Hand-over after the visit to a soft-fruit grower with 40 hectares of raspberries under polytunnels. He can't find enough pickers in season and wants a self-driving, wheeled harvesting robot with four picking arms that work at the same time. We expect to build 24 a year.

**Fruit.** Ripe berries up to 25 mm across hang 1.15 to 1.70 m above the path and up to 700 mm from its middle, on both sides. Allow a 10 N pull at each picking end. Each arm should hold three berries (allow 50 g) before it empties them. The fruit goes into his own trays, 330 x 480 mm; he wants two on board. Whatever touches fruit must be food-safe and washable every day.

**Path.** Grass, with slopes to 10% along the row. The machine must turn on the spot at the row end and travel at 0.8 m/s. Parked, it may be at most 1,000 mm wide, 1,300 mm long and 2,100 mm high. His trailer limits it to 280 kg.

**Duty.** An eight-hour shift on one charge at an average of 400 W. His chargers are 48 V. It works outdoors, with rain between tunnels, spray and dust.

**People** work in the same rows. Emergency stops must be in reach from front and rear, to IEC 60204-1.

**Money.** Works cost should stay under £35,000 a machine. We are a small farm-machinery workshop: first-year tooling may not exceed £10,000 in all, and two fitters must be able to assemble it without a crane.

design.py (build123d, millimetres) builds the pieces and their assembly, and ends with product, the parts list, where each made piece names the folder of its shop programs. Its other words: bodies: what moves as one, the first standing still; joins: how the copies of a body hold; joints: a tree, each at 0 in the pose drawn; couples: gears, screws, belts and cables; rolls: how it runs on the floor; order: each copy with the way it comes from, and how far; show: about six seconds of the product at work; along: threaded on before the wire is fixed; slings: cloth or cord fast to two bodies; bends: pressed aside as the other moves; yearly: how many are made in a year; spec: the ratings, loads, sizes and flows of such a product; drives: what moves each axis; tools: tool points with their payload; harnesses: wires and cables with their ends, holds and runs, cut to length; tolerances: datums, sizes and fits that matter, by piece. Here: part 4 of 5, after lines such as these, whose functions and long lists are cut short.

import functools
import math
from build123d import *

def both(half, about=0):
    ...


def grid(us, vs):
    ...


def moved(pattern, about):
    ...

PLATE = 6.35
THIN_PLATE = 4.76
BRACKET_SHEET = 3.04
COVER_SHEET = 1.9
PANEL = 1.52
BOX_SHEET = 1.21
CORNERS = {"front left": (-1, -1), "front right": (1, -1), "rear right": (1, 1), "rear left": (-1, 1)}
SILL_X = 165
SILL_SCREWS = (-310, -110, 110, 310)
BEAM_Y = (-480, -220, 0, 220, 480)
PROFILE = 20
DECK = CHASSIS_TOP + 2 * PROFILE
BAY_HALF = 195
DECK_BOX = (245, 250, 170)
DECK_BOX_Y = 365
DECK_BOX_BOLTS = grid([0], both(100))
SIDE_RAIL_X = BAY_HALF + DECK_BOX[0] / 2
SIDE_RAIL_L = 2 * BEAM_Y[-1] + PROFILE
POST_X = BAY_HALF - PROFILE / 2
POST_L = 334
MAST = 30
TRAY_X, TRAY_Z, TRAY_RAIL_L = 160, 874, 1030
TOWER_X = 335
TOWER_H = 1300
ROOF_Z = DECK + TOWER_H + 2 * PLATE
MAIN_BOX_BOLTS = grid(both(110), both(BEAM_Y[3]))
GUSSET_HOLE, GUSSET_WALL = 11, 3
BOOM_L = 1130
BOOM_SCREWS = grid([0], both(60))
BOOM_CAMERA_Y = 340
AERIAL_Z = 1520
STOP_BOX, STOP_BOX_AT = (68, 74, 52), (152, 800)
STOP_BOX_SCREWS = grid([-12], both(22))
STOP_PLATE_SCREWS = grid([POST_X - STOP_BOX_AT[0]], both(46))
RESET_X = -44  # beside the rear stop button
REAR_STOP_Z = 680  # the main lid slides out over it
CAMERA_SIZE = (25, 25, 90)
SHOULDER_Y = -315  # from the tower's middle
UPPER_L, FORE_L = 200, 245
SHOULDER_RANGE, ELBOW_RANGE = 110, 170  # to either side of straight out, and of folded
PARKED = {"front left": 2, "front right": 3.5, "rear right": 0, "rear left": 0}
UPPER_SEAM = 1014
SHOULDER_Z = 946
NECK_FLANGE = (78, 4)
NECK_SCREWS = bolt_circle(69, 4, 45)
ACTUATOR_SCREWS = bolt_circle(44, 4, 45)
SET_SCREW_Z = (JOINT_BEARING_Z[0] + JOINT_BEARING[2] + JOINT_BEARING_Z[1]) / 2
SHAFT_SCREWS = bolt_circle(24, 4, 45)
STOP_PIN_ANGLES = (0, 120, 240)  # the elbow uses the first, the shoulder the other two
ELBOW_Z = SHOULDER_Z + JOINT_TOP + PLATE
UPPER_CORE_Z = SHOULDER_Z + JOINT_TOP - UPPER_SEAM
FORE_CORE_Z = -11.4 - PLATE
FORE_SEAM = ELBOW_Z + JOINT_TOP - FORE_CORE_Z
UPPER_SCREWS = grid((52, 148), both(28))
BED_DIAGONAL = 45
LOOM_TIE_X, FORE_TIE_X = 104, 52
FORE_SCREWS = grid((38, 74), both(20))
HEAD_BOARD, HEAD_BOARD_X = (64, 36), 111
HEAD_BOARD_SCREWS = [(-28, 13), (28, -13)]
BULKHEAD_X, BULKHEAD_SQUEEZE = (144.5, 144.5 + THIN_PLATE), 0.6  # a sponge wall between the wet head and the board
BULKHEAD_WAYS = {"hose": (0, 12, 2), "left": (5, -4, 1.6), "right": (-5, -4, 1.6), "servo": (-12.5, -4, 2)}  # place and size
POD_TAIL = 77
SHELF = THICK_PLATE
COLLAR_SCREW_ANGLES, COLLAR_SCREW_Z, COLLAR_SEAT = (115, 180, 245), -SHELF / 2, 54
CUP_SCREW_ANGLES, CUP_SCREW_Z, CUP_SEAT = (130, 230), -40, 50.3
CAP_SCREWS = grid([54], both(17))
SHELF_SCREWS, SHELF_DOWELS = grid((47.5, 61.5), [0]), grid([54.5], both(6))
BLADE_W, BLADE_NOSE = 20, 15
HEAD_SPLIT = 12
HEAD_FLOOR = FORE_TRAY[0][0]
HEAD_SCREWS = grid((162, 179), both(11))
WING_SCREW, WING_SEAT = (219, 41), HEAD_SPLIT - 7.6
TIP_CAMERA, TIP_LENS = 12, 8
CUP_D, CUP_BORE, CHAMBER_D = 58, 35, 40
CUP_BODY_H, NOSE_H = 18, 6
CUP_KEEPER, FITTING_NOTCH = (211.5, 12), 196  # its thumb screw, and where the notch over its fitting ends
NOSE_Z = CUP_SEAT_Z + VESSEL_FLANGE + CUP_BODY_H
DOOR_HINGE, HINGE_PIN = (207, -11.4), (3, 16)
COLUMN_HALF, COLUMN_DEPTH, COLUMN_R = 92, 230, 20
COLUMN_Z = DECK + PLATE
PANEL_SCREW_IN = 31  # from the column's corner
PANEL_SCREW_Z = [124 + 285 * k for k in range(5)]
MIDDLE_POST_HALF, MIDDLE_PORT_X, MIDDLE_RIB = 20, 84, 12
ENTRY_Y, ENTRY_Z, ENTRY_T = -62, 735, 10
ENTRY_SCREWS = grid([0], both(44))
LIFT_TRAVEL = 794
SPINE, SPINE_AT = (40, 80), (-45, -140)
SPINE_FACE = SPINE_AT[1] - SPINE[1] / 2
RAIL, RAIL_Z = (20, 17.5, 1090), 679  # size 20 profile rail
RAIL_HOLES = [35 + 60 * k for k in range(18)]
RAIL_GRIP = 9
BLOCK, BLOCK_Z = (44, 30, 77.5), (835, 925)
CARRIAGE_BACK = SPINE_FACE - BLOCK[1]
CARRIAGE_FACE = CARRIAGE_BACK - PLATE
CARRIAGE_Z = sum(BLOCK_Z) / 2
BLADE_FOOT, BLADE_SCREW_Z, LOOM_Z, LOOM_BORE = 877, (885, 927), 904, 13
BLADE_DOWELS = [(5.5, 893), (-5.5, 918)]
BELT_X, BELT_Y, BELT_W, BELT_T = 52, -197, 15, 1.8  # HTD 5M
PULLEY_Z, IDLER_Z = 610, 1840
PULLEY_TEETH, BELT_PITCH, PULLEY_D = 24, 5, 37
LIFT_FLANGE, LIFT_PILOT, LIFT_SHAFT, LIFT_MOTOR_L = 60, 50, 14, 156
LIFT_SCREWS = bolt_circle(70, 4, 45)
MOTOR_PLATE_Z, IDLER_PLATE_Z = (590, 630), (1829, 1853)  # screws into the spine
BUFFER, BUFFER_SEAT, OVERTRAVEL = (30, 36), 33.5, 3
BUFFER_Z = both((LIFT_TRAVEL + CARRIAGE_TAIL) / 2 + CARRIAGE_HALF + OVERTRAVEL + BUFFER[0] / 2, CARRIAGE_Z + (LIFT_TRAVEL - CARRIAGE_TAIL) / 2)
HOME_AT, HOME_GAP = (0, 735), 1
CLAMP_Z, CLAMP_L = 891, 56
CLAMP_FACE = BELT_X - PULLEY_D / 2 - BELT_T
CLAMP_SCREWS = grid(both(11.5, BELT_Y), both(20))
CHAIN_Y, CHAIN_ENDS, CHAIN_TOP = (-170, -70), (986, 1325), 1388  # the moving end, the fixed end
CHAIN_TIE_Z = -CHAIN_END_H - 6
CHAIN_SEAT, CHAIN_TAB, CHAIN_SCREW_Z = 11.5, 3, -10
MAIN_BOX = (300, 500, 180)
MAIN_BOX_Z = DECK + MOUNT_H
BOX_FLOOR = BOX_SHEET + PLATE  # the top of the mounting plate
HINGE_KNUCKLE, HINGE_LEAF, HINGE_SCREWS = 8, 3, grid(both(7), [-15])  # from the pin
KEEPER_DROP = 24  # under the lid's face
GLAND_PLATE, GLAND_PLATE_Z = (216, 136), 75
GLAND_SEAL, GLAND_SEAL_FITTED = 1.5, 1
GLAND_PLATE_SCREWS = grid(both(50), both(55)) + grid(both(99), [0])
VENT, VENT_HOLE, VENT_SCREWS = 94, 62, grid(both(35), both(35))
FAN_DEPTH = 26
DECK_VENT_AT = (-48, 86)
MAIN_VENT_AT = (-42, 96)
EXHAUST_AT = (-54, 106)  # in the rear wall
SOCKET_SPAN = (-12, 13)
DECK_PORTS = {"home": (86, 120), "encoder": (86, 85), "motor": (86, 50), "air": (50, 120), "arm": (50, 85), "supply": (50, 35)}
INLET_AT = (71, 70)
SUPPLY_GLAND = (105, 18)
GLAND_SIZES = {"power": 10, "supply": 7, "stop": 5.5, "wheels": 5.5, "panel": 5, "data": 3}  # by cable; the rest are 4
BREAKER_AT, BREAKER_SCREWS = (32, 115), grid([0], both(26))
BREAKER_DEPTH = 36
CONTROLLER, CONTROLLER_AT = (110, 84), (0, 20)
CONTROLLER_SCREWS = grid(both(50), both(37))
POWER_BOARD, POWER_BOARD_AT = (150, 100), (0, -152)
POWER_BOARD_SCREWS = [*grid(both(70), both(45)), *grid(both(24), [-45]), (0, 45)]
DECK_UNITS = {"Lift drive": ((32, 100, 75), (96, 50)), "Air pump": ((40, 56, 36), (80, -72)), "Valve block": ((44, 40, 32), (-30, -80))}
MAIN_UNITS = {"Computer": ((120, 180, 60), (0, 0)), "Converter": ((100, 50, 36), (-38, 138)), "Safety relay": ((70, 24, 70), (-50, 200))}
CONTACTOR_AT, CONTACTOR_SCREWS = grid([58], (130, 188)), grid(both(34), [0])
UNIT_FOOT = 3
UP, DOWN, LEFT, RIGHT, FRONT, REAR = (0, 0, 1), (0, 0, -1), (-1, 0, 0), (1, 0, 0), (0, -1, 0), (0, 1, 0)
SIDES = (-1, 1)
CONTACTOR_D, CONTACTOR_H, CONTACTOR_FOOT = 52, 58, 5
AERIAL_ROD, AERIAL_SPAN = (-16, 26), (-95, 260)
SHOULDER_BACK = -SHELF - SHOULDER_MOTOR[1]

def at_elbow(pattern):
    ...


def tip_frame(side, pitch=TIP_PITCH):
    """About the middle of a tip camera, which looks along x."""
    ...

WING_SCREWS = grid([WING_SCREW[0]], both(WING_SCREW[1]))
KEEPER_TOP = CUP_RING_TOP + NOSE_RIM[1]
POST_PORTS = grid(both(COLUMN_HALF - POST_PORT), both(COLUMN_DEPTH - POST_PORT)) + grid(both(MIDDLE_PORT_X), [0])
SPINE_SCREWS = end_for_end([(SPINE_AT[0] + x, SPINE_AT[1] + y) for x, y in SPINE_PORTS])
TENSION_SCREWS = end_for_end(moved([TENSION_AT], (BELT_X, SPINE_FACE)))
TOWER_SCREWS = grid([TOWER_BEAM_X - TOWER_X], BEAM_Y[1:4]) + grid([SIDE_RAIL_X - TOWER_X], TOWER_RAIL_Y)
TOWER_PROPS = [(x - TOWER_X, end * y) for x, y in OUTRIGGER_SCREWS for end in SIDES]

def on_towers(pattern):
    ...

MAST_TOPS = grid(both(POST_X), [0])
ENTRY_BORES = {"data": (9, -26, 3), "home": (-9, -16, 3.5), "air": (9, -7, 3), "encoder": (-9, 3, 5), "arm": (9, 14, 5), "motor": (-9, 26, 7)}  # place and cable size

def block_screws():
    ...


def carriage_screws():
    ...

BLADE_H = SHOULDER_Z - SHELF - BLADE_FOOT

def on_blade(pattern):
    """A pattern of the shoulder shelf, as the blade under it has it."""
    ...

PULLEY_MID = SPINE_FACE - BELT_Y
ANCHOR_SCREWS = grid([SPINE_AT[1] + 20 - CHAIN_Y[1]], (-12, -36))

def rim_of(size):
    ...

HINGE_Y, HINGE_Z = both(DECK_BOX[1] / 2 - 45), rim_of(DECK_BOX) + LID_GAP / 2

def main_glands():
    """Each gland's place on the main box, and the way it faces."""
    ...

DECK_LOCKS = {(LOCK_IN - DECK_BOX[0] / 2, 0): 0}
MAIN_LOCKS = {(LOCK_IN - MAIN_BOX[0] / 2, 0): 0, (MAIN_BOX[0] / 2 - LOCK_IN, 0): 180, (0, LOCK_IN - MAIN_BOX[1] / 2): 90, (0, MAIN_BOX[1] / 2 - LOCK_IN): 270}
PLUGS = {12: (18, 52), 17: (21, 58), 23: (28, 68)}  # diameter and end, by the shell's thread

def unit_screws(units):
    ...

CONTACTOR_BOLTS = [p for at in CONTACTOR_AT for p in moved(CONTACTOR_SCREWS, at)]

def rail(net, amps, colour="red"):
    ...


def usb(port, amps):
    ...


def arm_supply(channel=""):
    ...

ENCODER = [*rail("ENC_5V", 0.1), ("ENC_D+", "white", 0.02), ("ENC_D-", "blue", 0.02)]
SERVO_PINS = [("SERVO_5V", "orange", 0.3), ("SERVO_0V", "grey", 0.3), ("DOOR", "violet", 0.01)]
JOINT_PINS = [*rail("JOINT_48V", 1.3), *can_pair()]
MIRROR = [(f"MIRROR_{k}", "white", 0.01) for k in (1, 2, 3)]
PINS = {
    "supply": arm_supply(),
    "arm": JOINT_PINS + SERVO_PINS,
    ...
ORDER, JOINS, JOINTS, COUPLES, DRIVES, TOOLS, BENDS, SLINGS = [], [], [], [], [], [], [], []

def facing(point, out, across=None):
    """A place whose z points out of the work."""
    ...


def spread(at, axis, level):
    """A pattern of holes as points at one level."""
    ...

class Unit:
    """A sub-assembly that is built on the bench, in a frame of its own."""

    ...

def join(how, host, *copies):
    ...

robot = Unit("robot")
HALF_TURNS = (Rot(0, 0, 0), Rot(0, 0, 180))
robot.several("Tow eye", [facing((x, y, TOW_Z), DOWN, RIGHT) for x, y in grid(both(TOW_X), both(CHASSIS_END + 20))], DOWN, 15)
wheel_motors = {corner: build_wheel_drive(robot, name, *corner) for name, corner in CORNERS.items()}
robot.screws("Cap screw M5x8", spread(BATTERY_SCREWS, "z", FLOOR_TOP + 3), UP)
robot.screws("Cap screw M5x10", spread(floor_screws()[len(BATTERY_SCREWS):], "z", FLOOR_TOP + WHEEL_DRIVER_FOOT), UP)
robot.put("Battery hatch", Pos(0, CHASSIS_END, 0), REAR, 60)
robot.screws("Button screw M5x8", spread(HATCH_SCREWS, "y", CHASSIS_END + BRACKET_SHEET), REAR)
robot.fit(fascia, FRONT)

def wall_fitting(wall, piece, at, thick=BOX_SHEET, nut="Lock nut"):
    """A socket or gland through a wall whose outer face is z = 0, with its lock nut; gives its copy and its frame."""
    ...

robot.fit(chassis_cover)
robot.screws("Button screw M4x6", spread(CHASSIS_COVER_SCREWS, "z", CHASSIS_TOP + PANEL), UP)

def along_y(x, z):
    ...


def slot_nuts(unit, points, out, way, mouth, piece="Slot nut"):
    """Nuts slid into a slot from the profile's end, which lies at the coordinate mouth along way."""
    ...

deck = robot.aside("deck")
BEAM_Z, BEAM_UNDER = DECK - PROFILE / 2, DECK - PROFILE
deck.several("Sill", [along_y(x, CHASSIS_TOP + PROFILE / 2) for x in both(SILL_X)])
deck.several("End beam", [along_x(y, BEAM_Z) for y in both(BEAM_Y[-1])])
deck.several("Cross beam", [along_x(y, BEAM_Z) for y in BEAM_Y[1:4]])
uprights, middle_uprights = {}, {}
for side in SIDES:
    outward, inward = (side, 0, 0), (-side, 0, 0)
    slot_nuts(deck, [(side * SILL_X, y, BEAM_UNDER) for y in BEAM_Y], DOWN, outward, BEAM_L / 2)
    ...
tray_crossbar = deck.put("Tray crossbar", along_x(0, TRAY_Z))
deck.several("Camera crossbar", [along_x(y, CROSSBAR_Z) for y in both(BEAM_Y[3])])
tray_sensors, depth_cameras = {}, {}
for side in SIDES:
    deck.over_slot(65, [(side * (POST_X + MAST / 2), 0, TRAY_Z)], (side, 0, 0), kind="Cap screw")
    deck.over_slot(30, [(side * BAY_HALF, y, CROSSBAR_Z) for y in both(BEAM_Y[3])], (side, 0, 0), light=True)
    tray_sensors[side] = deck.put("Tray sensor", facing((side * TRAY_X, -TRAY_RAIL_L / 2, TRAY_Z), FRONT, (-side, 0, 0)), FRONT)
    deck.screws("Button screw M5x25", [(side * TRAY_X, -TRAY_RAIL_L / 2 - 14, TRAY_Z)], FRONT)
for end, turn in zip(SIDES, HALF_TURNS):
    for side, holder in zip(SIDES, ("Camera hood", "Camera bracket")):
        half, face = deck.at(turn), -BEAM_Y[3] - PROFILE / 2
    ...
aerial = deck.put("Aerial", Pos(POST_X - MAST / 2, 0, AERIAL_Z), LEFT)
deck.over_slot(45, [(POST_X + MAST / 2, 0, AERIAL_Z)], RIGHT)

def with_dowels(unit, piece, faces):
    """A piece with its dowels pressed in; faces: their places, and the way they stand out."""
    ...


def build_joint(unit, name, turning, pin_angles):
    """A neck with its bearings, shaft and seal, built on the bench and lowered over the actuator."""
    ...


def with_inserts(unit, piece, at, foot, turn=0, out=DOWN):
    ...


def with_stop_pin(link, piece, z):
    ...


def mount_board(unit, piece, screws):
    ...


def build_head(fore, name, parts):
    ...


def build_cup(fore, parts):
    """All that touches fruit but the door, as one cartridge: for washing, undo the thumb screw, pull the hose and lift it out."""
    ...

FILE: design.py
def build_arm(carriage, name):
    """One arm, from the shoulder shelf out; its loom is threaded through before the covers go on."""
    arm = Unit(f"{name} arm", carriage.frame * Pos(0, SHOULDER_Y, SHOULDER_Z) * Rot(0, 0, 90), carriage.body)
    root = arm.at(Rot(0, 0, 180))
    shoulder = root.at(Rot(0, 0, PARKED[name]), f"{name} upper link")
    upper = shoulder.at(Pos(0, 0, UPPER_SEAM - SHOULDER_Z))
    elbow_foot = shoulder.at(Pos(UPPER_L, 0, ELBOW_Z - SHOULDER_Z))
    elbow = elbow_foot.at(Rot(0, 0, 180), f"{name} forearm")
    fore = elbow.at(Pos(0, 0, FORE_SEAM - ELBOW_Z))
    parts = {"pod": arm, "upper": upper, "fore": fore, "shelf": arm.put("Shoulder shelf")}

    drive = arm.step([root.copy("Shoulder actuator"), shoulder.copy("Shoulder output")], DOWN, 45)
    build_joint(root, "shoulder", shoulder, STOP_PIN_ANGLES[1:])
    arm.screws("Cap screw M4x20", spread(NECK_SCREWS, "z", NECK_FLANGE[1]), UP)
    arm.put("Pod collar", travel=110)
    for angle in COLLAR_SCREW_ANGLES:
        arm.at(Rot(0, 0, angle)).screws("Button screw M3x16", [(COLLAR_SEAT, 0, COLLAR_SCREW_Z)], RIGHT)
    arm.put("Pod cap", travel=65)
    arm.screws("Button screw M3x16", spread(CAP_SCREWS, "z", 9), UP)
    # Folded, the arm turns all the way only at the top of the lift, where its camera wings pass over the roof
    joint = shoulder.joint(f"{name} shoulder", arm.body, (0, 0, SET_SCREW_Z), UP, both(SHOULDER_RANGE, -PARKED[name]), after={f"{name} lift": LIFT_TRAVEL})
    DRIVES.append({"joint": joint, "by": drive, "rated": 4, "peak": 10, "speed": 180, "brake": True})
    parts["shoulder"] = drive[0]

    upper.put("Upper tray", Rot(0, 0, -BED_DIAGONAL))
    core, parts["upper core"] = with_stop_pin(upper, "Upper core", UPPER_CORE_Z)
    drive = core.step([elbow_foot.copy("Elbow actuator"), elbow.copy("Elbow output")])
    core.screws("Button screw M3x12", spread(at_elbow(ACTUATOR_SCREWS), "z", 0), DOWN)
    upper.fit(core)
    upper.screws("Cap screw M4x12", spread(SHAFT_SCREWS, "z", UPPER_CORE_Z + PLATE), UP)
    build_joint(elbow_foot, "elbow", elbow, STOP_PIN_ANGLES[:1])
    parts["threaded"] = elbow_foot.screws("Cap screw M4x10", spread(NECK_SCREWS, "z", NECK_FLANGE[1]), UP)[0]
    upper.fit(with_inserts(upper, "Upper lid", UPPER_SCREWS, UPPER_CORE_Z + PLATE, -BED_DIAGONAL), travel=70)
    upper.screws("Button screw M3x16", spread(UPPER_SCREWS, "z", UPPER_CORE_Z - 3), DOWN, [(0, 0, -29), (60, 0, 0)])
    joint = elbow.joint(f"{name} elbow", upper.body, (0, 0, SET_SCREW_Z), UP, both(ELBOW_RANGE))
    DRIVES.append({"joint": joint, "by": drive, "rated": 2, "peak": 5, "speed": 240, "brake": True})
    parts["elbow"] = drive[0]

    fore.put("Forearm tray")
    core, parts["forearm core"] = with_stop_pin(fore, "Forearm core", FORE_CORE_Z)
    parts["bulkhead"] = core.put("Forearm bulkhead", Pos(0, 0, -FORE_CORE_Z))
    join("glue", parts["forearm core"], parts["bulkhead"])
    core.fit(build_head(fore, name, parts), DOWN)
    core.screws("Button screw M3x8", spread(HEAD_SCREWS, "z", HEAD_FLOOR - FORE_CORE_Z), DOWN)
    parts["board"] = mount_board(core.at(Pos(HEAD_BOARD_X, 0, PLATE)), "Head board", HEAD_BOARD_SCREWS)
    fore.fit(core)
    parts["wired"] = fore.screws("Cap screw M4x12", spread(SHAFT_SCREWS, "z", FORE_CORE_Z + PLATE), UP)[0]

    fore.fit(with_inserts(fore, "Head cover", [CUP_KEEPER], KEEPER_TOP, out=UP))
    fore.fit(with_inserts(fore, "White forearm lid" if name == "front left" else "Forearm lid", FORE_SCREWS, FORE_CORE_Z + PLATE))
    fore.screws("Button screw M3x16", spread(FORE_SCREWS, "z", HEAD_FLOOR), DOWN)
    fore.screws("Tapping screw 2.2x13", spread(WING_SCREWS, "z", WING_SEAT), DOWN)
    build_cup(fore, parts)
    return arm, parts


def wall_unit(wall, piece, at, screws):
    port = wall.at(Pos(*at, 0))
    unit = port.put(piece)
    port.screws("Button screw M4x6", spread(screws, "z", -BOX_SHEET), DOWN, [(0, 0, -54), (0, 140, 0)])
    return unit, port


def start_box(box, kind, size, locks):
    shell = box.put(f"{kind} box")
    for k, (at, turn) in enumerate(locks.items(), 1):
        catch = box.aside(f"keeper {k}", Pos(*at, size[2] - KEEPER_DROP) * Rot(0, 0, turn))
        keeper = catch.put("Lock keeper")
        join("press", keeper, catch.put("Clinch nut", facing((0, 0, -BRACKET_SHEET), DOWN), DOWN, 5))  # clinched: the sheet flows into its undercut
        box.fit(catch)
        join("weld", shell, keeper)  # spot welds
    return {"unit": box}


def furnish(parts, kind, units, board, board_at, board_screws):
    """The mounting plate is furnished on the bench."""
    bench = parts["floor"] = parts["unit"].aside("plate", Pos(0, 0, BOX_FLOOR))
    parts["plate"] = bench.put(f"{kind} plate", Pos(0, 0, -PLATE))
    parts["board"] = mount_board(bench.at(Pos(*board_at, 0)), board, board_screws)
    for name, (_, at) in units.items():
        parts[name] = bench.put(name, Pos(*at, 0)), bench.at(Pos(*at, 0))
    bench.screws("Button screw M4x8", spread(unit_screws(units), "z", UNIT_FOOT), UP)
    return bench


def shut_box(box, kind, size, locks):
    # A deck lid swings outward with its arm raised; the main lid has no hinge, and slides out rearward under the tray rails. They are listed locked shut
    door = box.aside("lid")
    lid_copy = door.put(f"{kind} lid", Pos(0, 0, size[2]) * Rot(180, 0, 0))
    hinges = [box.at(Pos((size[0] + HINGE_KNUCKLE) / 2, y, HINGE_Z)) for y in HINGE_Y if kind == "Deck"]
    for hinge in hinges:
        join("weld", lid_copy, Unit(door.name, hinge.frame, steps=door.steps).put("Lid hinge", way=RIGHT))  # spot welds
        hinge.put("Hinge pintle", way=RIGHT)
        hinge.screws("Tapping screw 4.2x9.5", spread(HINGE_SCREWS, "x", HINGE_LEAF - HINGE_KNUCKLE / 2), RIGHT)
    join("glue", lid_copy, door.put(f"{kind} gasket", Pos(0, 0, rim_of(size)), in_place="threaded"))  # self-adhesive strip, laid round by hand
    way_out = [(0, 0, 32)] if hinges else [(0, 0, 32), (0, 850, 0)]
    if hinges:  # slid onto its pins wide open, and swung shut
        box.fit(door, REAR, 25, turn={"at": hinges[0].point(0, 0, 0), "axis": box.way(REAR), "angle": 120})
    else:
        box.fit(door, path=way_out)
    box.several("Lid lock", [Pos(*at, size[2]) * Rot(0, 0, turn) for at, turn in locks.items()], path=way_out)


main_box = Unit("main box", Pos(0, 0, MAIN_BOX_Z))
MAIN = start_box(main_box, "Main", MAIN_BOX, MAIN_LOCKS)
bench = furnish(MAIN, "Main", MAIN_UNITS, "Power board", POWER_BOARD_AT, POWER_BOARD_SCREWS)
MAIN["contactors"] = [(bench.put("Contactor", Pos(*at, 0)), bench.at(Pos(*at, CONTACTOR_H))) for at in CONTACTOR_AT]
bench.screws("Button screw M5x10", spread(CONTACTOR_BOLTS, "z", CONTACTOR_FOOT), UP)
main_box.fit(bench, travel=MAIN_BOX[2])
front_wall, rear_wall = [main_box.at(turn * facing((0, -MAIN_BOX[1] / 2, 0), FRONT, RIGHT)) for turn in HALF_TURNS]
MAIN["fans"] = [wall_unit(front_wall, "Filter fan", MAIN_VENT_AT, VENT_SCREWS), wall_unit(rear_wall, "Exhaust fan", EXHAUST_AT, VENT_SCREWS)]  # 110 W warm the through-flow by 13 K
MAIN["breaker"] = wall_unit(front_wall, "Main breaker", BREAKER_AT, BREAKER_SCREWS)
MAIN["inlet"] = wall_fitting(front_wall, "Inlet socket", INLET_AT, nut="Inlet nut")
for name, (point, out) in main_glands().items():
    MAIN[name] = wall_fitting(main_box.at(facing(point, out, (-out[1], out[0], 0))), f"Cable gland {GLAND_SIZES.get(name.split()[-1], 4)}", (0, 0))
deck.several("Box mount", [Pos(x, y, DECK) for x, y in MAIN_BOX_BOLTS])
deck.fit(main_box, REAR, 800)
deck.over_slot(50, spread(MAIN_BOX_BOLTS, "z", BEAM_UNDER), DOWN)
stop_boxes = {}
for end, turn, housing, height in zip(("front", "rear"), HALF_TURNS, ("Stop box", "Reset box"), (STOP_BOX_AT[1], REAR_STOP_Z)):
    post = deck.at(turn * facing((STOP_BOX_AT[0], -SIDE_RAIL_L / 2, height), FRONT, RIGHT))
    slot_nuts(post, spread(STOP_PLATE_SCREWS, "z", 0), UP, REAR, DECK + POST_L - height)
    station = post.aside(f"{end} stop station")
    station.put("Stop plate")
    stop_boxes[end] = station.put(housing, Pos(0, 0, BRACKET_SHEET)), post
    station.screws("Button screw M4x8", spread(STOP_BOX_SCREWS, "z", 0), DOWN)
    station.put("Stop disc", Pos(0, 0, BRACKET_SHEET + STOP_BOX[2]))
    station.put("Stop button", Pos(0, 0, BRACKET_SHEET + STOP_BOX[2] + 1))
    if end == "rear":
        station.put("Reset button", Pos(RESET_X, 0, BRACKET_SHEET + STOP_BOX[2]))
    post.fit(station)
    post.screws("Button screw M5x8", spread(STOP_PLATE_SCREWS, "z", BRACKET_SHEET), UP)
robot.fit(deck)
for side in SIDES:
    robot.over_slot(30, spread(grid([side * SILL_X], SILL_SCREWS), "z", BEAM_UNDER), UP, [(0, 0, 50), (side * 60, 0, 0)])


def build_lift(column, name):
    """Spine, rail, carriage, belt drive and chain, built lying on the bench."""
    lift = Unit(f"{name} lift", column.frame)
    carriage = lift.at(body=f"{name} carriage")
    x, top = SPINE_AT[0], COLUMN_Z + TOWER_H
    on_spine = lambda heights, out=0: [(x, SPINE_FACE - out, z) for z in heights]
    parts = {"spine": lift.put("Spine", Pos(*SPINE_AT, COLUMN_Z)), "column": column}
    lift.put("Rail nut bar", Pos(x, SPINE_FACE, RAIL_Z), travel=top - RAIL_Z)
    for buffer_z, plate_z, way, mouth in zip(BUFFER_Z, (MOTOR_PLATE_Z, IDLER_PLATE_Z), (DOWN, UP), (-COLUMN_Z, top)):
        slot_nuts(lift, on_spine([buffer_z]), FRONT, way, mouth, "Buffer nut")
        slot_nuts(lift, on_spine(plate_z), FRONT, way, mouth, "Spine nut")
    lift.put("Lift rail", Pos(x, SPINE_FACE, RAIL_Z), FRONT)
    lift.screws("Cap screw M5x20", on_spine([RAIL_Z + z for z in RAIL_HOLES], RAIL_GRIP), FRONT)
    for z in BLOCK_Z:
        carriage.put("Rail block", Pos(x, SPINE_FACE, z), travel=top + BLOCK[2] - z)

    parts["motor plate"] = lift.put("Motor plate", Pos(BELT_X, SPINE_FACE, PULLEY_Z), FRONT)
    lift.put("Idler plate", Pos(BELT_X, SPINE_FACE, IDLER_Z), FRONT)
    lift.screws("Cap screw M5x16", on_spine(MOTOR_PLATE_Z + IDLER_PLATE_Z, PLATE), FRONT)
    for z, under, length in zip(BUFFER_Z, (PLATE, 0), (50, 45)):
        lift.put("Lift buffer", facing(*on_spine([z], under), FRONT), FRONT)
        lift.screws(f"Button screw M8x{length}", on_spine([z], under + BUFFER_SEAT), FRONT)
    parts["home"] = lift.put("Home switch", facing((HOME_AT[0], SPINE_FACE, HOME_AT[1]), FRONT), FRONT)

    shaft = lift.at(facing((BELT_X, SPINE_FACE, PULLEY_Z), FRONT, RIGHT))
    turning = shaft.at(body=f"{name} lift pulley")
    drive = shaft.pair("Lift motor", "Lift motor shaft", turning.body, way=DOWN)
    shaft.screws("Button screw M5x16", spread(LIFT_SCREWS, "z", PLATE), UP)
    pulley = turning.put("Lift pulley")
    turning.put("Pulley washer", Pos(0, 0, PULLEY_MID + 9.3))
    turning.screws("Cap screw M5x12", [(0, 0, PULLEY_MID + 10.8)], UP)
    idling = lift.at(facing((BELT_X, SPINE_FACE, IDLER_Z), FRONT, RIGHT), f"{name} lift idler")
    _, idler = idling.at(body="frame").pair("Idler stud", "Idler wheel", idling.body)
    belt = lift.put("Lift belt", Pos(BELT_X, BELT_Y, PULLEY_Z), in_place="wound")  # endless, slipped over both wheels with the idler let down 20 mm

    clamp_screws, carrier_screws = carriage_screws()
    plate = carriage.put("Carriage plate", Pos(0, CARRIAGE_BACK, CARRIAGE_Z), FRONT)
    carriage.screws("Cap screw M5x12", spread(block_screws(), "y", CARRIAGE_FACE), FRONT)
    join("glue", plate, carriage.put("Loom bush", facing((0, CARRIAGE_BACK, LOOM_Z), REAR), REAR, 10))
    clamp = carriage.put("Belt clamp", Pos(0, CARRIAGE_BACK, CLAMP_Z), REAR, 60)
    carriage.screws("Cap screw M4x16", spread(clamp_screws, "y", CARRIAGE_FACE), FRONT)
    carriage.put("Belt clamp plate", Pos(CLAMP_FACE + BELT_T, CARRIAGE_BACK, CLAMP_Z), FRONT)
    carriage.screws("Cap screw M4x16", [(CLAMP_FACE + BELT_T + 6, y, CLAMP_Z + z) for y, z in CLAMP_SCREWS], RIGHT)
    parts["carrier"] = carriage.put("Chain carrier", Pos(0, CHAIN_Y[0], CHAIN_ENDS[0]), REAR)
    carriage.screws("Tapping screw 4.2x19", spread(carrier_screws, "y", CARRIAGE_FACE), FRONT)
    anchor = lift.at(Pos(0, CHAIN_Y[1], CHAIN_ENDS[1]))
    slot_nuts(anchor, spread(ANCHOR_SCREWS, "x", x + SPINE[0] / 2), RIGHT, UP, top - CHAIN_ENDS[1], "Spine nut")
    parts["anchor"] = anchor.put("Chain anchor", way=REAR, travel=60)
    anchor.screws("Cap screw M5x16", spread(ANCHOR_SCREWS, "x", x + SPINE[0] / 2 + 7), RIGHT)
    parts["chain"] = lift.put("Energy chain", Pos(0, sum(CHAIN_Y) / 2, CHAIN_TOP))
    for unit, y, z in zip((carriage, lift), CHAIN_Y, CHAIN_ENDS):
        unit.screws("Tapping screw 2.9x9.5", [(CHAIN_SEAT + CHAIN_TAB, y, z + CHAIN_SCREW_Z)], RIGHT)
    SLINGS.append([parts["chain"], "frame", carriage.body])

    slide = carriage.joint(f"{name} lift", "frame", (x, SPINE_FACE - 12, CARRIAGE_Z), UP, (0, LIFT_TRAVEL), "slide")
    turning.joint(turning.body, "frame", (0, 0, 0), UP)
    idling.joint(idling.body, "frame", (0, 0, PULLEY_MID), UP)
    COUPLES.append({"follows": turning.body, "drive": slide, "ratio": -360 / (PULLEY_TEETH * BELT_PITCH), "between": [pulley, clamp], "belt": belt})  # the clamp grips a straight run
    COUPLES.append({"follows": idling.body, "drive": turning.body, "between": [idler, pulley], "belt": belt})
    DRIVES.append({"joint": slide, "by": drive, "rated": 140, "peak": 300, "speed": 500, "brake": True})
    parts["motor"] = drive[0]

    blade, parts["blade"] = with_dowels(carriage.at(Pos(0, CARRIAGE_FACE, BLADE_FOOT)), "Lift bracket",
                                        [(spread(moved(BLADE_DOWELS, (0, -BLADE_FOOT)), "y", 0), REAR), (spread(on_blade(SHELF_DOWELS), "z", BLADE_H), UP)])
    lift.fit(blade, FRONT)
    parts["bladed"] = carriage.screws("Button screw M6x16", spread(grid([0], BLADE_SCREW_Z), "y", CARRIAGE_BACK), REAR)[0]

    # An arm comes off from outside the column: pod cup, plugs and hose, two screws.
    arm, arm_parts = build_arm(carriage, name)
    lift.fit(arm, travel=60)
    pod = Unit(lift.name, arm.frame, arm.body, lift.steps)
    parts["hung"] = pod.screws("Cap screw M6x25", spread(SHELF_SCREWS, "z", -SHELF - BLADE_NOSE), DOWN)[0]
    pod.put("Vented pod cup" if name == "front right" else "Pod cup", way=DOWN, travel=55)
    for angle in CUP_SCREW_ANGLES:
        pod.at(Rot(0, 0, angle)).screws("Tapping screw 2.2x9.5", [(CUP_SEAT, 0, CUP_SCREW_Z)], RIGHT)
    return lift, parts | arm_parts


ARMS = {}
for side, names in ((1, ("front right", "rear right")), (-1, ("rear left", "front left"))):
    tower = Unit(f"{names[0].split()[1]} tower", Rot(0, 0, 90 - 90 * side) * Pos(TOWER_X, 0, 0))
    tower.put("Tower foot", Pos(0, 0, DECK))
    columns = [tower.at(turn) for turn in HALF_TURNS]
    for column, name in zip(columns, names):
        lift, ARMS[name] = build_lift(column, name)
        tower.fit(lift)
    tower.screws("Button screw M8x25", spread(SPINE_SCREWS, "z", DECK), DOWN)
    for column in columns:
        column.put("Middle post", Pos(MIDDLE_PORT_X, 0, COLUMN_Z), RIGHT)
        column.put("Corner post", Pos(COLUMN_HALF, -COLUMN_DEPTH, COLUMN_Z), RIGHT)
        column.put("Corner post", Pos(-COLUMN_HALF, -COLUMN_DEPTH, COLUMN_Z) * Rot(0, 0, -90), LEFT)
    tower.screws("Countersunk screw M5x16", spread(POST_PORTS, "z", DECK), DOWN)
    for column, name, bay in zip(columns, names, SIDES):
        wall = column.aside(f"{name} entry wall")
        wall.put("Entry panel", Pos(bay * (COLUMN_HALF - PANEL / 2), 0, COLUMN_Z))
        entry = wall.at(facing((bay * COLUMN_HALF, ENTRY_Y, ENTRY_Z), (bay, 0, 0), (0, bay, 0)))
        ARMS[name] |= {"entry": entry.put("Cable entry"), "entry wall": entry}
        entry.screws("Button screw M4x8", spread(ENTRY_SCREWS, "z", -PANEL), DOWN)
        ARMS[name]["walled"] = column.fit(wall, travel=TOWER_H)
        column.put("Side panel", Pos(-bay * (COLUMN_HALF - PANEL / 2), 0, COLUMN_Z), travel=TOWER_H)
        for hand in SIDES:
            column.screws("Button screw M4x6", [(hand * COLUMN_HALF, PANEL_SCREW_IN - COLUMN_DEPTH, COLUMN_Z + z) for z in PANEL_SCREW_Z], (hand, 0, 0))
    robot.fit(tower)
    standing = robot.at(tower.frame)
    standing.screws("Cap screw M6x10", spread(TOWER_PROPS, "z", DECK - BRACKET_SHEET), DOWN)
    standing.over_slot(35, spread(TOWER_SCREWS, "z", BEAM_UNDER), DOWN)

robot.several("Tower cap", [Pos(x, 0, ROOF_Z - PLATE) for x in both(TOWER_X)])
top = robot.aside("roof and boom", Pos(0, 0, ROOF_Z))
boom = top.put("Boom", along_y(0, -PROFILE / 2))
slot_nuts(top, spread(BOOM_SCREWS, "z", 0), UP, REAR, BOOM_L / 2)
slot_nuts(top, [(0, BOOM_CAMERA_Y - 23, -PROFILE)], DOWN, REAR, BOOM_L / 2)
roof = top.put("Roof")
top.screws("Button screw M5x10", spread(BOOM_SCREWS, "z", THIN_PLATE), UP)
boom_camera = top.put("Boom camera", Pos(0, BOOM_CAMERA_Y, -PROFILE), DOWN)
top.screws("Button screw M5x8", [(0, BOOM_CAMERA_Y - 23, -PROFILE - GUSSET_WALL)], DOWN)
top.put("Sensor mount", Pos(0, BOOM_L / 2, -PROFILE / 2), REAR)
top.screws("Cap screw M5x12", [(0, BOOM_L / 2 + GUSSET_WALL, -PROFILE / 2)], REAR)
robot.fit(top)
robot.screws("Button screw M5x20", spread(on_towers(POST_PORTS), "z", ROOF_Z + THIN_PLATE), UP)
robot.screws("Button screw M8x16", spread(MAST_TOPS, "z", ROOF_Z + THIN_PLATE), UP)
robot.screws("Button screw M8x25", spread(on_towers(SPINE_SCREWS), "z", ROOF_Z + THIN_PLATE), UP)
robot.screws("Button screw M5x30", spread(on_towers(TENSION_SCREWS), "z", ROOF_Z + THIN_PLATE), UP)

# The front panels go on last, once the belts are tensioned, and come off with roof and arms in place.
for name, arm in ARMS.items():
    column = robot.at(arm["column"].frame)
    front = column.aside(f"{name} slot panel", Pos(0, -COLUMN_DEPTH, COLUMN_Z))
    panel = front.put("Drilled front panel" if name == "front right" else "Front panel")
    brush = front.put("Brush seal", Pos(0, PANEL, 0), REAR)
    join("glue", panel, brush)  # the seal's own foam tape
    BENDS.append([brush, arm["blade"]])
    column.fit(front, path=[(0, -4, 0), (0, 0, TOWER_H + 20)])
    column.screws("Button screw M4x6", [(x, -COLUMN_DEPTH, COLUMN_Z + z) for x, z in grid(both(COLUMN_HALF - PANEL_SCREW_IN), PANEL_SCREW_Z)], FRONT)


BOXES = {}
for name, (side, end) in CORNERS.items():
    box = Unit(f"{name} box", Pos(side * SIDE_RAIL_X, end * DECK_BOX_Y, DECK) * Rot(0, 0, 90 - 90 * side))
    parts = BOXES[name] = start_box(box, "Deck", DECK_BOX, DECK_LOCKS)
    box.fit(furnish(parts, "Deck", DECK_UNITS, "Arm controller", CONTROLLER_AT, CONTROLLER_SCREWS), travel=DECK_BOX[2])
    wall = box.at(facing((-DECK_BOX[0] / 2, 0, 0), LEFT, FRONT))
    parts["fan"] = wall_unit(wall, "Filter fan", (-DECK_VENT_AT[0], DECK_VENT_AT[1]), VENT_SCREWS)
    for port, (y, z) in DECK_PORTS.items():
        parts[port] = wall_fitting(wall, {"air": "Air bulkhead", "arm": "Arm socket"}.get(port, "Panel socket"), (-y, z))
    cover = box.at(facing((0, -DECK_BOX[1] / 2, GLAND_PLATE_Z), FRONT, RIGHT))
    cover.put("Gland plate gasket")
    parts["wired"] = cover.put("Gland plate", Pos(0, 0, GLAND_SEAL_FITTED))
    cover.screws("Tapping screw 4.2x9.5", spread(GLAND_PLATE_SCREWS, "z", GLAND_SEAL_FITTED + COVER_SHEET), UP)
    shut_box(box, "Deck", DECK_BOX, DECK_LOCKS)
    robot.fit(box, (side, 0, 0), 320)
    robot.at(box.frame).over_slot(35, spread(DECK_BOX_BOLTS, "z", -PROFILE), DOWN)
    for port in DECK_PORTS:
        if port != "air":
            parts[f"{port} plug"] = robot.at(parts[port][1].frame).put("Arm plug" if port == "arm" else "Cable plug", travel=65)
supply_plug = robot.at(MAIN["inlet"][1].frame).put("Supply plug", travel=12)
shut_box(Unit(main_box.name, main_box.frame, steps=robot.steps), "Main", MAIN_BOX, MAIN_LOCKS)


# ---- Wiring
# Rails. Battery 48 V, two 20 A outlets: one wheel controller each (19 A at rated pull and full speed).
#        Battery 48 V, third 20 A outlet: orange cable, 20 A breaker, power board; from there the converter (3.8 A) and, behind both contactors, four arms (3.3 A each, fused 7.5 A).
#        Converter 24 V 10 A: computer, safety relay, coils, fans and lamp; behind both contactors, each arm's controller, fan, pump, valves and home switch.
#        Each arm controller ramps up its 48 V in 15 ms, and makes 5 V 1 A for its door servo and pressure sensor. All cameras take 5 V from their USB cable.
# Drives. Wheel motor, encoder, brake: the wheel controller of its side, hybrid cable. Lift motor and brake, lift encoder: lift drive, motor and encoder cables.
#        Shoulder and elbow with their brakes: their own CAN drivers, on the arm cable. Door servo: arm controller, arm cable and head board.
# Stop, category 1 of IEC 60204-1. Three buttons lie in series in the safety relay's two loops. HALT has the drives brake at once; 0.5 s later SAFE_A and SAFE_B each drop
# one contactor and one torque-off channel of the wheel controllers. Only the reset button starts them again, and only if both mirror contacts have closed.
# Without power the brakes hold and the vent valves stand open. In its lowest 120 mm, where the pod nears the deck lid, a lift's drive is set to 30 mm/s and 60 N downward.
# Free lengths between ends and holds. A deck box has its sockets near the column or far from it.
CUT_LENGTHS = {
    "supply tail": [95], "arm tail": [150], "home tail": [175], "motor tail": [190], "encoder tail": [195], "drive lead": [65], "fan lead": [90], "pump lead": [90],
    "valve lead": [120], "pump hose": [72], "valve hose": [245], "motor cable far": [520, 115], "encoder cable far": [490, 105], "home cable far": [475, 160],
    "supply cable 1": [205, 200], "lift loom far": [485, 200, 490, 220, 135, 90, 240, 410, 641, 115, 85, 70, 75], "arm loom": [37, 44, 65, 280, 60, 260, 35, 40, 105, 62],
    "tip camera lead": [120, 11], "servo lead": [60, 28], "motor cable near": [475, 185], "encoder cable near": [420, 180], "home cable near": [345, 175],
    "supply cable 2": [245, 180, 120, 88], "lift loom near": [445, 195, 405, 220, 135, 90, 240, 410, 641, 115, 85, 70, 75], "supply cable 3": [230, 180, 120, 200],
    "supply cable 4": [220, 88], "contactor lead": [170, 135, 160, 95, 95], "coil lead": [170, 105, 170, 70, 130], "converter lead": [275, 125, 175],
    "relay lead": [155, 180, 215], "computer lead": [160], "front fan lead": [80], "rear fan lead": [170, 180, 340], "inlet tail": [90, 105, 75, 24],
    "camera cable": [190, 155, 155, 210, 125], "aerial cable": [335, 310, 210, 90], "tray camera cable": [120, 121, 165, 100, 345, 345, 345, 205, 80],
    "tray sensor cable": [590, 62, 315, 100], "stop cable": [250, 400], "rear stop cable": [170, 105, 280, 375], "wheel cable front": [265, 215],
    "wheel cable rear": [275, 180, 135, 275], "wheel supply": [145], "controller link": [120], "wheel control cable": [100, 180, 190], "deck supply": [100, 180],
    "navigation cable": [220, 280, 58], "panel loom": [180, 245, 27, 170, 70],
}
HARNESSES = []


def plug(part, by, at, out, row=None, **more):
    copy, unit = part
    return {"on": copy, "by": by, "at": unit.point(*at), "out": unit.way(out), **({"row": unit.way(row)} if row else {}), **more}


def header(parts, ref, **more):
    return {"board": parts["board"], "ref": ref, **more}


def spot(unit, at, along, **how):
    """A hold, or without one a loose breakout."""
    return {**how, "at": unit.point(*at), "along": unit.way(along)}


def gland(name, wall=MAIN, **more):
    copy, port = wall[name]
    return spot(port, (0, 0, 4), UP, by=copy, **more)


def through(unit, *points):
    return [unit.point(*p) for p in points]


def wires(pins, size, a="a", b="b", first=(1, 1)):
    return [[net, f"{a}.{first[0] + k}", f"{b}.{first[1] + k}", f"{size} {colour}", amps] for k, (net, colour, amps) in enumerate(pins)]


def cable(kind, d, pins=None, a="a", b="b", **more):
    cores = {"cores": [[net, str(k + 1), str(k + 1), colour, amps] for k, (net, colour, amps) in enumerate(pins)]} if pins else {}
    return {"kind": kind, "d": d, "from": a, "to": b, **cores, **more}

def harness(owner, use, after, stations, runs, wires=(), cables=(), variant=""):
    """runs: stations by name, holds and points in turn; an entry without a place gives the run's cover."""
    lengths = iter(CUT_LENGTHS.get(f"{use} {variant}".strip(), ()))
    stations, laid = dict(stations), []
    for run in runs:
        via, how = [], {}
        for item in run:
            if isinstance(item, dict) and "at" not in item:
                how = item
                continue
            if via and isinstance(via[-1], str):
                via.append(next(lengths, 0))
            if isinstance(item, dict):
                hold, item = item, f"hold {len(stations)}"
                stations[item] = hold
            via.append(item)
        laid.append({"via": via, **how})
    is_end = lambda station: "board" in station or "out" in station or station.get("by") == "strip"
    HARNESSES.append({"name": f"{owner} {use}".capitalize(), "after": after, "ends": {k: v for k, v in stations.items() if is_end(v)},
                      "holds": {k: v for k, v in stations.items() if not is_end(v)}, "runs": laid, "wires": list(wires), "cables": list(cables)})


def lead(owner, use, after, a, way, b, content, variant=""):
    """One cable, or one bundle of wires, from a to b."""
    harness(owner, use, after, {"a": a, "b": b}, [["a", *way, "b"]], *(([], [content]) if isinstance(content, dict) else (content, [])), variant)


def wire_deck_box(name):
    parts = BOXES[name]
    box, drive, pump, valves = parts["unit"], parts["Lift drive"], parts["Air pump"], parts["Valve block"]
    socket = lambda port: plug(parts[port], "fitting" if port == "air" else "lead", (0, 0, SOCKET_SPAN[0]), DOWN, RIGHT)
    for use, a, way, b, content in (
            ("supply tail", socket("supply"), [(-75, 50, 48), (-48, 50, 56)], header(parts, "J1"), wires(PINS["supply"], "AWG18")),
            ("arm tail", socket("arm"), [(-50, 46, 80), (-12, 42, 62)], header(parts, "J2"), wires(PINS["arm"], "AWG24")),
            ("home tail", socket("home"), [(-72, 70, 112), (-48, 12, 60)], header(parts, "J4"), wires(PINS["home"], "AWG24")),
            ("motor tail", socket("motor"), [(-20, 90, 38)], plug(drive, "pluggable 3.81 5", (-16, 34, 30), LEFT, REAR), wires(PINS["motor"], "AWG20")),
            ("encoder tail", socket("encoder"), [(-20, 92, 84)], plug(drive, "JST PA 4", (-16, 34, 62), LEFT, REAR), cable("4x0.14 screened cable", 4, ENCODER)),
            ("drive lead", header(parts, "J3"), [(42, 38, 62)], plug(drive, "Mini-Fit 2x2", (-16, -25, 58), LEFT, REAR), wires(PINS["drive"], "AWG18")),
            ("fan lead", plug(parts["fan"], "lead", (-24, -24, -FAN_DEPTH), DOWN, RIGHT), [(-52, -18, 52)], header(parts, "J5"), wires(PINS["fan"], "AWG24")),
            ("pump lead", plug(pump, "lead", (0, 28, 24), REAR, RIGHT), [(68, -22, 42), (44, -14, 44)], header(parts, "J6"), wires(PINS["pump"], "AWG24")),
            ("valve lead", plug(valves, "JST XH 6", (11, 0, 32), UP, REAR), [(-12, -46, 70)], header(parts, "J7"), wires(PINS["valves"], "AWG24")),
            ("pump hose", plug(pump, "fitting", (-20, -16, 24), LEFT), [], plug(valves, "fitting", (22, -8, 10), RIGHT), cable(HOSE, 3)),
            ("valve hose", plug(valves, "fitting", (-22, 0, 10), LEFT), [(-80, -74, 42), (-62, -20, 100), (-60, 24, 120)], socket("air"), cable(HOSE, 3))):
        lead(name, use, parts["wired"], a, through(box, *way), b, content)


def wire_arm(name, channel):
    """The cables from a deck box through bay, column and chain to the plugs in the pod, and from these through shoulder and elbow to the head."""
    arm, box, (side, end) = ARMS[name], BOXES[name], CORNERS[name]
    column, pod, upper, fore = arm["column"], arm["pod"], arm["upper"], arm["fore"]
    half, hand = robot.at(HALF_TURNS[end > 0]), -side * end
    variant, late = "near" if hand > 0 else "far", {"after": supply_plug}

    def entry(use):
        u, v, _ = ENTRY_BORES[use]
        return spot(arm["entry wall"], (u, v, ENTRY_T / 2), UP, by=arm["entry"], after=arm["walled"])

    def bay(use):
        (y, z), (u, v, _) = DECK_PORTS[use], ENTRY_BORES[use]
        y, low, high = hand * y - DECK_BOX_Y, DECK + z, ENTRY_Z + v
        r = min((high - low) / 2, 42)
        loop = [(138 - r, y, (low + high) / 2), (132, y + 3, high)] if hand > 0 else [(-98, y + 42, 0.85 * low + 0.15 * high), (-135, -330, 0.3 * low + 0.7 * high)]
        return [*through(half, *loop, (hand * 162, -245, high), (hand * 164, -200, high), (hand * 182, ENTRY_Y - hand * u - 42, high)), entry(use)]

    def outlet(use, by, shell=12):
        return plug(box[use], by, (0, 0, PLUGS[shell][1]), UP, drawn=box[f"{use} plug"], keyed=f"coded and marked {use}", fitted_in_place=True, **late)

    motor, size = (arm["motor"], column), lambda use: ENTRY_BORES[use][2]
    motor_top = PULLEY_Z + LIFT_FLANGE / 2
    for use, by, kind, way, unit_end in (
            ("motor", "M12 power 5", "5x0.75 screened cable", [], plug(motor, "M12 power 5", (BELT_X - 12, -78, motor_top), UP)),
            ("encoder", "M12 4", "4x0.14 screened cable", [], plug(motor, "M8 4", (BELT_X - 8, -46, motor_top), UP)),
            ("home", "M12 3", "white 3x0.14 cable", [], plug((arm["home"], column), "lead", (HOME_AT[0], SPINE_FACE + 12, HOME_AT[1]), REAR))):
        lead(name, f"{use} cable", arm["walled"], outlet(use, by), bay(use) + way, unit_end, cable(kind, size(use), PINS[use]), variant)

    supply = [(f"{a}>{b}" if a != b else a, colour, amps) for (a, colour, amps), (b, *_) in zip(arm_supply(channel), PINS["supply"])]
    x = side * SUPPLY_GLAND[0]
    inside = through(main_box, (0.6 * x + 11 * channel - 34, -160, 82), (x, -186 if end < 0 else -110, 36))
    inside += [spot(main_box, (x, y, BOX_FLOOR + 3.7), REAR, by="tape", on=MAIN["plate"]) for y in (-30, 140) if end > 0]
    outside = through(half, (hand * 104, -290, 595)) if hand > 0 else through(half, (-92, -370, 588))
    lead(name, "supply cable", supply_plug, header(MAIN, f"J{channel + 2}", keyed=f"marked {channel}"), [*inside, gland(f"{name} supply"), *outside], outlet("supply", "M12 power 5"),
         cable("5x0.75 cable with twisted CAN pair", 7, supply), channel)

    rise = lambda use: through(column, (-hand * 36, ENTRY_Y - hand * 9, ENTRY_Z + ENTRY_BORES[use][1] + 45))
    shoulder, elbow = (arm["shoulder"], pod), (arm["elbow"], upper)
    hung, headed = {"after": arm["hung"]}, {"after": arm["wired"], "fitted_in_place": True}
    inline = lambda by, y, out, mate, **more: {"by": by, "at": pod.point(27, y, -89), "out": pod.way(out), "row": pod.way(REAR), "body": pod.body,
                                               "mates": f"{name} {mate}".capitalize(), **hung, **more}
    bulkhead = lambda use, **more: spot(fore, (sum(BULKHEAD_X) / 2, *BULKHEAD_WAYS[use][:2]), RIGHT, by=arm["bulkhead"], **more)
    data = usb("USB", 0.3)
    harness(name, "lift loom", arm["bladed"], {
        "box": outlet("arm", "M17 8", 17),
        "air": plug(box["air"], "fitting", (0, 0, SOCKET_SPAN[1]), UP, **late),
        "usb": plug(MAIN["Computer"], "USB-A", (side * 45, end * 62, 60), UP, REAR, **late),
        "gather": spot(column, (-hand * 18, CHAIN_Y[1], 900), UP),
        "anchor": spot(column, (0, CHAIN_Y[1], CHAIN_ENDS[1] + CHAIN_TIE_Z), UP, tie=arm["anchor"]),
        "carrier": spot(column, (0, CHAIN_Y[0], CHAIN_ENDS[0] + CHAIN_TIE_Z), UP, tie=arm["carrier"]),
        "strip": spot(pod, (POD_TAIL - 7, 0, LOOM_Z - SHOULDER_Z), LEFT, by="strip", on=arm["blade"]),
        "shoulder": plug(shoulder, "JST PA 4", (20, 24, SHOULDER_BACK), DOWN, RIGHT, keyed="marked in", fitted_in_place=True, **hung),
        "pod": inline("Micro-Fit 2x4", -9, RIGHT, "arm loom.pod", fitted_in_place=True),
        "union": inline("fitting", 7, RIGHT, "arm loom.union")}, [
        ["box", *bay("arm"), *rise("arm"), "gather"],
        ["air", *bay("air"), *rise("air"), "gather"],
        ["usb", gland(f"{name} data", **late), entry("data"), *rise("data"), "gather"],
        ["gather", "anchor", {"cover": "ties"}],
        ["anchor", "carrier", {"chain": True}],
        ["carrier", *through(column, (0, -182, LOOM_Z + 12), (0, CARRIAGE_FACE, LOOM_Z)), "strip"],
        ["strip", *through(pod, (52, 12, -60), (34, 23, -74)), "shoulder"],
        ["strip", *through(pod, (55, -2, -56), (51, -7, -81)), "pod"],
        ["strip", *through(pod, (54, 2, -56), (48, 6, -81)), "union"]],
        wires(JOINT_PINS, "AWG24 silicone", "strip", "shoulder") + wires(SERVO_PINS, "AWG24 silicone", "strip", "pod", (5, 5)),
        [cable("7x0.2 robot cable with twisted CAN pair", size("arm"), PINS["arm"], "box", "strip"), cable(HOSE, size("air"), None, "air", "union"),
         cable("USB robot cable", size("data"), data, "usb", "pod")], variant)

    # No jacketed cable crosses the joints: loose fine wires, two micro-coaxes for the USB pair and a thin soft hose, behind a reducing union, take the elbow's twist.
    data_pair = [[net, str(pin), str(pin), colour, amps] for pin, (net, colour, amps) in enumerate(data[1:3], 2)]
    harness(name, "arm loom", arm["elbow"], {
        "pod": inline("Micro-Fit 2x4", -9, LEFT, "lift loom.pod", fitted_in_place=True),
        "union": inline("fitting", 7, LEFT, "lift loom.union"),
        "shoulder": plug(shoulder, "JST PA 4", (-8, 28, SHOULDER_BACK), DOWN, RIGHT, keyed="marked out", after=arm["threaded"]),
        "root": spot(pod, (0, 0, SHOULDER_BACK - 13), UP, tie=arm["shoulder"]),
        "link": spot(upper, (LOOM_TIE_X, 0, UPPER_CORE_Z - 2.8), RIGHT, tie=arm["upper core"]),
        "elbow": plug(elbow, "JST PA 4", (UPPER_L - 48, 5, UPPER_CORE_Z + PLATE), DOWN, RIGHT),
        "wrist": spot(fore, (FORE_TIE_X, 0, FORE_CORE_Z + PLATE + 2.2), RIGHT, tie=arm["forearm core"], after=arm["wired"]),
        "hub": header(arm, "J1", **headed),
        "door": header(arm, "J4", **headed),
        "cup": plug((arm["cup fitting"], fore), "fitting", (FORE_L - CUP_D / 2 - 10, 0, NOSE_Z - CUP_BODY_H / 2), LEFT, after=arm["cupped"])}, [
        ["pod", *through(pod, (5, -3, -84)), "root"],
        ["union", *through(pod, (6, 2, -84)), "root"],
        ["shoulder", *through(pod, (-7, 24, -78), (-2, 8, -84)), "root"],
        ["root", *through(pod, (0, 0, -45), (0, 0, 10), (0, 0, 60)), *through(upper, (7, 0, 19), (28, 0, 30), (54, 0, 16), (76, 0, -7)), "link"],
        ["link", *through(upper, (130, 6, -18), (146, 6, -19)), "elbow"],
        ["link", *through(upper, (150, -3, -18), (172, -1, -19), (191, 0, -15), (UPPER_L, 0, 5), (UPPER_L, 0, 45)), *through(fore, (3, 0, 4), (19, 0, 12), (36, 0, -2)), "wrist"],
        ["wrist", "hub"],
        ["wrist", "door"],
        ["wrist", *through(fore, (84, 0, 5), (115, 0, 12)), bulkhead("hose", after=arm["wired"]), "cup"]],
        wires(JOINT_PINS, "AWG24 silicone", "shoulder", "elbow") + wires(SERVO_PINS, "AWG26 silicone", "pod", "door", (5, 1))
        + [wire for k in (1, 4) for wire in wires(data[k - 1:k], "AWG28 PTFE", "pod", "hub", (k, k))],
        [cable("blue PU hose 2x1.2", 2, None, "union", "cup"), *[cable("micro coax", 0.6, None, "pod", "hub", cores=[core]) for core in data_pair]])

    for wing, use, ref in zip(SIDES, ("right", "left"), ("J2", "J3")):
        camera = plug((arm["cameras"][wing], fore.at(tip_frame(wing))), "lead", (0, -wing * TIP_CAMERA / 2, 0), (0, -wing, 0))
        way = through(fore, (206, wing * 48, HEAD_SPLIT), (206, wing * 22, HEAD_SPLIT - 1), (200, wing * 8, 7), (186, wing * 5, 3))
        lead(f"{name} {use}", "tip camera lead", arm["wired"], camera, [*way, bulkhead(use)], header(arm, ref, fitted_in_place=True), cable("USB cable", 1.6, amps=0.12))
    servo = plug((arm["servo"], fore), "lead", (DOOR_HINGE[0] - 14, 1, DOOR_HINGE[1] + 6), UP, REAR)
    lead(name, "servo lead", arm["wired"], servo, [*through(fore, (184, -2, 3), (170, -10, -2)), bulkhead("servo")], header(arm, "J5", fitted_in_place=True), wires(SERVO_PINS, "AWG28"))


def on_floor(x, far, r=3):
    return [spot(main_box, (x, y, BOX_FLOOR + r), REAR, by="tape", on=MAIN["plate"]) for y in (-60, far)]


def wire_main_box():
    computer, after = MAIN["Computer"], MAIN["rear left mast"][0]
    tied = {"cover": "ties"}
    terminals = lambda x, pitch: {f"k{k}": plug(contactor, "ferrule", (x, 0, 0), UP, REAR, pitch=pitch) for k, contactor in enumerate(MAIN["contactors"], 1)}
    switched, feed = PINS["contactor"]
    harness("main box", "contactor lead", after, {"a": header(MAIN, "J2"), "fork": spot(main_box, (112, 159, 110), (-0.6, 0, 0.8)), **terminals(12, 14)},
            [["a", *through(main_box, (66, -132, 72), (100, -122, 58)), *on_floor(124, 70, 3.6), *through(main_box, (126, 140, 50)), "fork", tied],
             ["fork", *through(main_box, (84, 140, 120)), "k1"], ["fork", *through(main_box, (84, 178, 120)), "k2"]],
            wires([feed], "AWG12", "a", "k1", (2, 1)) + wires([("LINK_48V", *feed[1:])], "AWG12", "k1", "k2", (2, 1)) + wires([switched], "AWG12", "a", "k2", (1, 2)))
    harness("main box", "coil lead", after, {"a": header(MAIN, "J15"), "fork": spot(main_box, (46, 104, 118), (-0.5, 0.8, 0.2)), **terminals(-10, 6)},
            [["a", *through(main_box, (18, -110, 66), (66, -104, 44)), *on_floor(84, 40), *through(main_box, (84, 92, 30), (70, 98, 96)), "fork", tied],
             ["fork", *through(main_box, (42, 122, 112)), "k1"], ["fork", *through(main_box, (34, 160, 120)), "k2"]],
            wires(PINS["coils"][:4], "AWG22", "a", "k1") + wires(PINS["coils"][4:], "AWG22", "a", "k2", (5, 1)) + wires([("LINK_24V", "orange", 2.4), MIRROR[1]], "AWG22", "k1", "k2", (5, 5)))
    for use, ref, way, unit_end, size in (
            ("converter", "J7", [*through(main_box, (-40, -128, 100), (-112, -108, 45)), *on_floor(-120, 60), *through(main_box, (-105, 118, 55), (-80, 136, 84))],
             plug(MAIN["Converter"], "pluggable 5.08 4", (-25, 0, 36), UP, REAR), "AWG18"),
            ("relay", "J9", [*through(main_box, (-90, -125, 56)), *on_floor(-132, 110), *through(main_box, (-118, 180, 75), (-90, 198, 116))],
             plug(MAIN["Safety relay"], "pluggable 3.81 12", (-8, 0, 70), UP, RIGHT), "AWG24"),
            ("computer", "J8", through(main_box, (-18, -128, 80), (-14, -100, 112)), plug(computer, "Micro-Fit 2x7", (-10, -72, 60), UP, RIGHT), "AWG22")):
        lead("main box", f"{use} lead", after, header(MAIN, ref), [*way, tied], unit_end, wires(PINS[use], size))
    fan_ways = through(main_box, (-54, -204, 62)), [*through(main_box, (100, 205, 50)), *on_floor(135, 110)[::-1], *through(main_box, (110, -140, 80), (0, -178, 95))]
    for use, fan, way, ref in zip(("front", "rear"), MAIN["fans"], fan_ways, ("J14", "J13")):
        lead("main box", f"{use} fan lead", after, plug(fan, "lead", (-24, -24, -FAN_DEPTH), DOWN, RIGHT), way, header(MAIN, ref), wires(PINS["fan"], "AWG24"))
    (live, red, amps), (ground, black, _) = PINS["inlet"][::2]
    harness("main box", "inlet tail", after, {
        "inlet": plug(MAIN["inlet"], "lead", (0, 0, SOCKET_SPAN[0]), DOWN, RIGHT), "board": header(MAIN, "J1"), "fork": spot(main_box, (61, -180, 66), DOWN),
        "line": plug(MAIN["breaker"], "spade 6.3", (0, 12, -BREAKER_DEPTH), DOWN, RIGHT), "load": plug(MAIN["breaker"], "spade 6.3", (0, -12, -BREAKER_DEPTH), DOWN, RIGHT)},
        [["inlet", *through(main_box, (69, -212, 84), (64, -192, 94)), "fork"], ["line", *through(main_box, (46, -168, 118)), "fork"], ["load", *through(main_box, (46, -174, 98)), "fork"], ["fork", "board"]],
        [["BATTERY", "inlet.1", "line.1", f"AWG12 {red}", amps], [live, "load.1", "board.1", f"AWG12 {red}", amps], [ground, "inlet.2", "board.3", f"AWG12 {black}", amps]])


def wire_deck():
    computer = MAIN["Computer"]
    at_side = lambda by, side, y, z: plug(computer, by, (side * 60, y, z), (side, 0, 0), REAR)
    for name, (side, end) in CORNERS.items():
        ties = [spot(robot, (side * (BAY_HALF + 2.2), end * BEAM_Y[3], z), UP, tie=uprights[side, end]) for z in (1110, 960, 810)]
        way = [*through(robot, (side * 188, end * 196, 1228), (side * 198, end * 206, 1170)), *ties, *through(robot, (side * 204, end * 176, 692)), gland(f"{name} camera")]
        lead(name, "camera cable", supply_plug, plug(depth_cameras[side, end], "USB-C", (0, 0, CAMERA_SIZE[2] / 2), UP, exit=[0, -end, 0]), way, at_side("USB-A", side, end * 72, 34),
             cable("teal USB cable" if side < 0 else "USB cable", 4, amps=0.4))
    down_mast = lambda side, heights: [*[spot(robot, (side * POST_X, MAST / 2 + 2.2, z), UP, tie=middle_uprights[side]) for z in heights], *through(robot, (side * 200, 28, 670))]
    rod_foot = (POST_X - MAST / 2 + AERIAL_ROD[0], AERIAL_ROD[1], AERIAL_Z + AERIAL_SPAN[0])
    lead("mast", "aerial cable", supply_plug, plug((aerial, robot), "SMA", rod_foot, DOWN), [*through(robot, (130, 30, 1250)), *down_mast(1, (1100, 800)), gland("rear right mast")],
         at_side("SMA", 1, 14, 26), cable("red coax", 4))
    way = [*[spot(robot, (-PROFILE / 2 - 2.2, y, ROOF_Z - 5), REAR, tie=boom) for y in (220, 100)], spot(robot, (-120, 22, ROOF_Z - 2.2), LEFT, by="tape", on=roof),
           *down_mast(-1, (1820, 1480, 1140, 800))]
    lead("boom", "tray camera cable", supply_plug, plug((boom_camera, robot), "lead", (-20, BOOM_CAMERA_Y - 14, ROOF_Z - PROFILE - 21), FRONT), [*way, gland("rear left mast")],
         at_side("USB-A", -1, 18, 30), cable("USB cable", 4, amps=0.2))
    for side, name in zip(SIDES, ("front left", "front right")):
        ties = [spot(robot, (side * x, -PROFILE / 2 - 2.2, TRAY_Z), RIGHT, tie=tray_crossbar) for x in (45, 105)]
        way = [*through(robot, (side * 85, -450, 850), (side * 20, -200, 835), (side * 8, -50, 862)), *ties, *through(robot, (side * 152, -30, 835), (side * 200, -32, 690)), gland(f"{name} mast")]
        lead(name, "tray sensor cable", supply_plug, plug((tray_sensors[side], robot), "lead", (side * (TRAY_X - 24), -TRAY_RAIL_L / 2 - 7, TRAY_Z), (-side, 0, 0)), way,
             at_side("JST PA 3", side, -16, 26), cable("teal 3x0.25 cable", 4, [*rail("+24V", 0.02), ("TRAY", "white", 0.01)]))
    way = [*through(main_box, (0, -180, 100), (70, -190, 142)), gland("stop"), *through(robot, (84, -335, 700), (88, -400, 635), (125, -485, 660))]
    stop_lead = lambda end: plug(stop_boxes[end], "lead", (-12, -STOP_BOX[1] / 2 - 8, BRACKET_SHEET + 20), FRONT)
    lead("deck", "stop cable", supply_plug, header(MAIN, "J12"), way, stop_lead("front"), cable("white 4x0.25 cable", 5.4, PINS["stop"]))
    way = [*through(main_box, (-62, -106, 62), (-86, -98, 40)), *on_floor(-88, 40), *through(main_box, (-94, 100, 70), (-98, 180, 140)), gland("rear stop"), *through(robot, (-84, 335, 700), (-92, 395, 615), (-118, 470, 580))]
    lead("deck", "rear stop cable", supply_plug, header(MAIN, "J16", keyed="marked rear stop"), way, stop_lead("rear"), cable("white 6x0.25 cable", 5.6, PINS["rear stop"]))
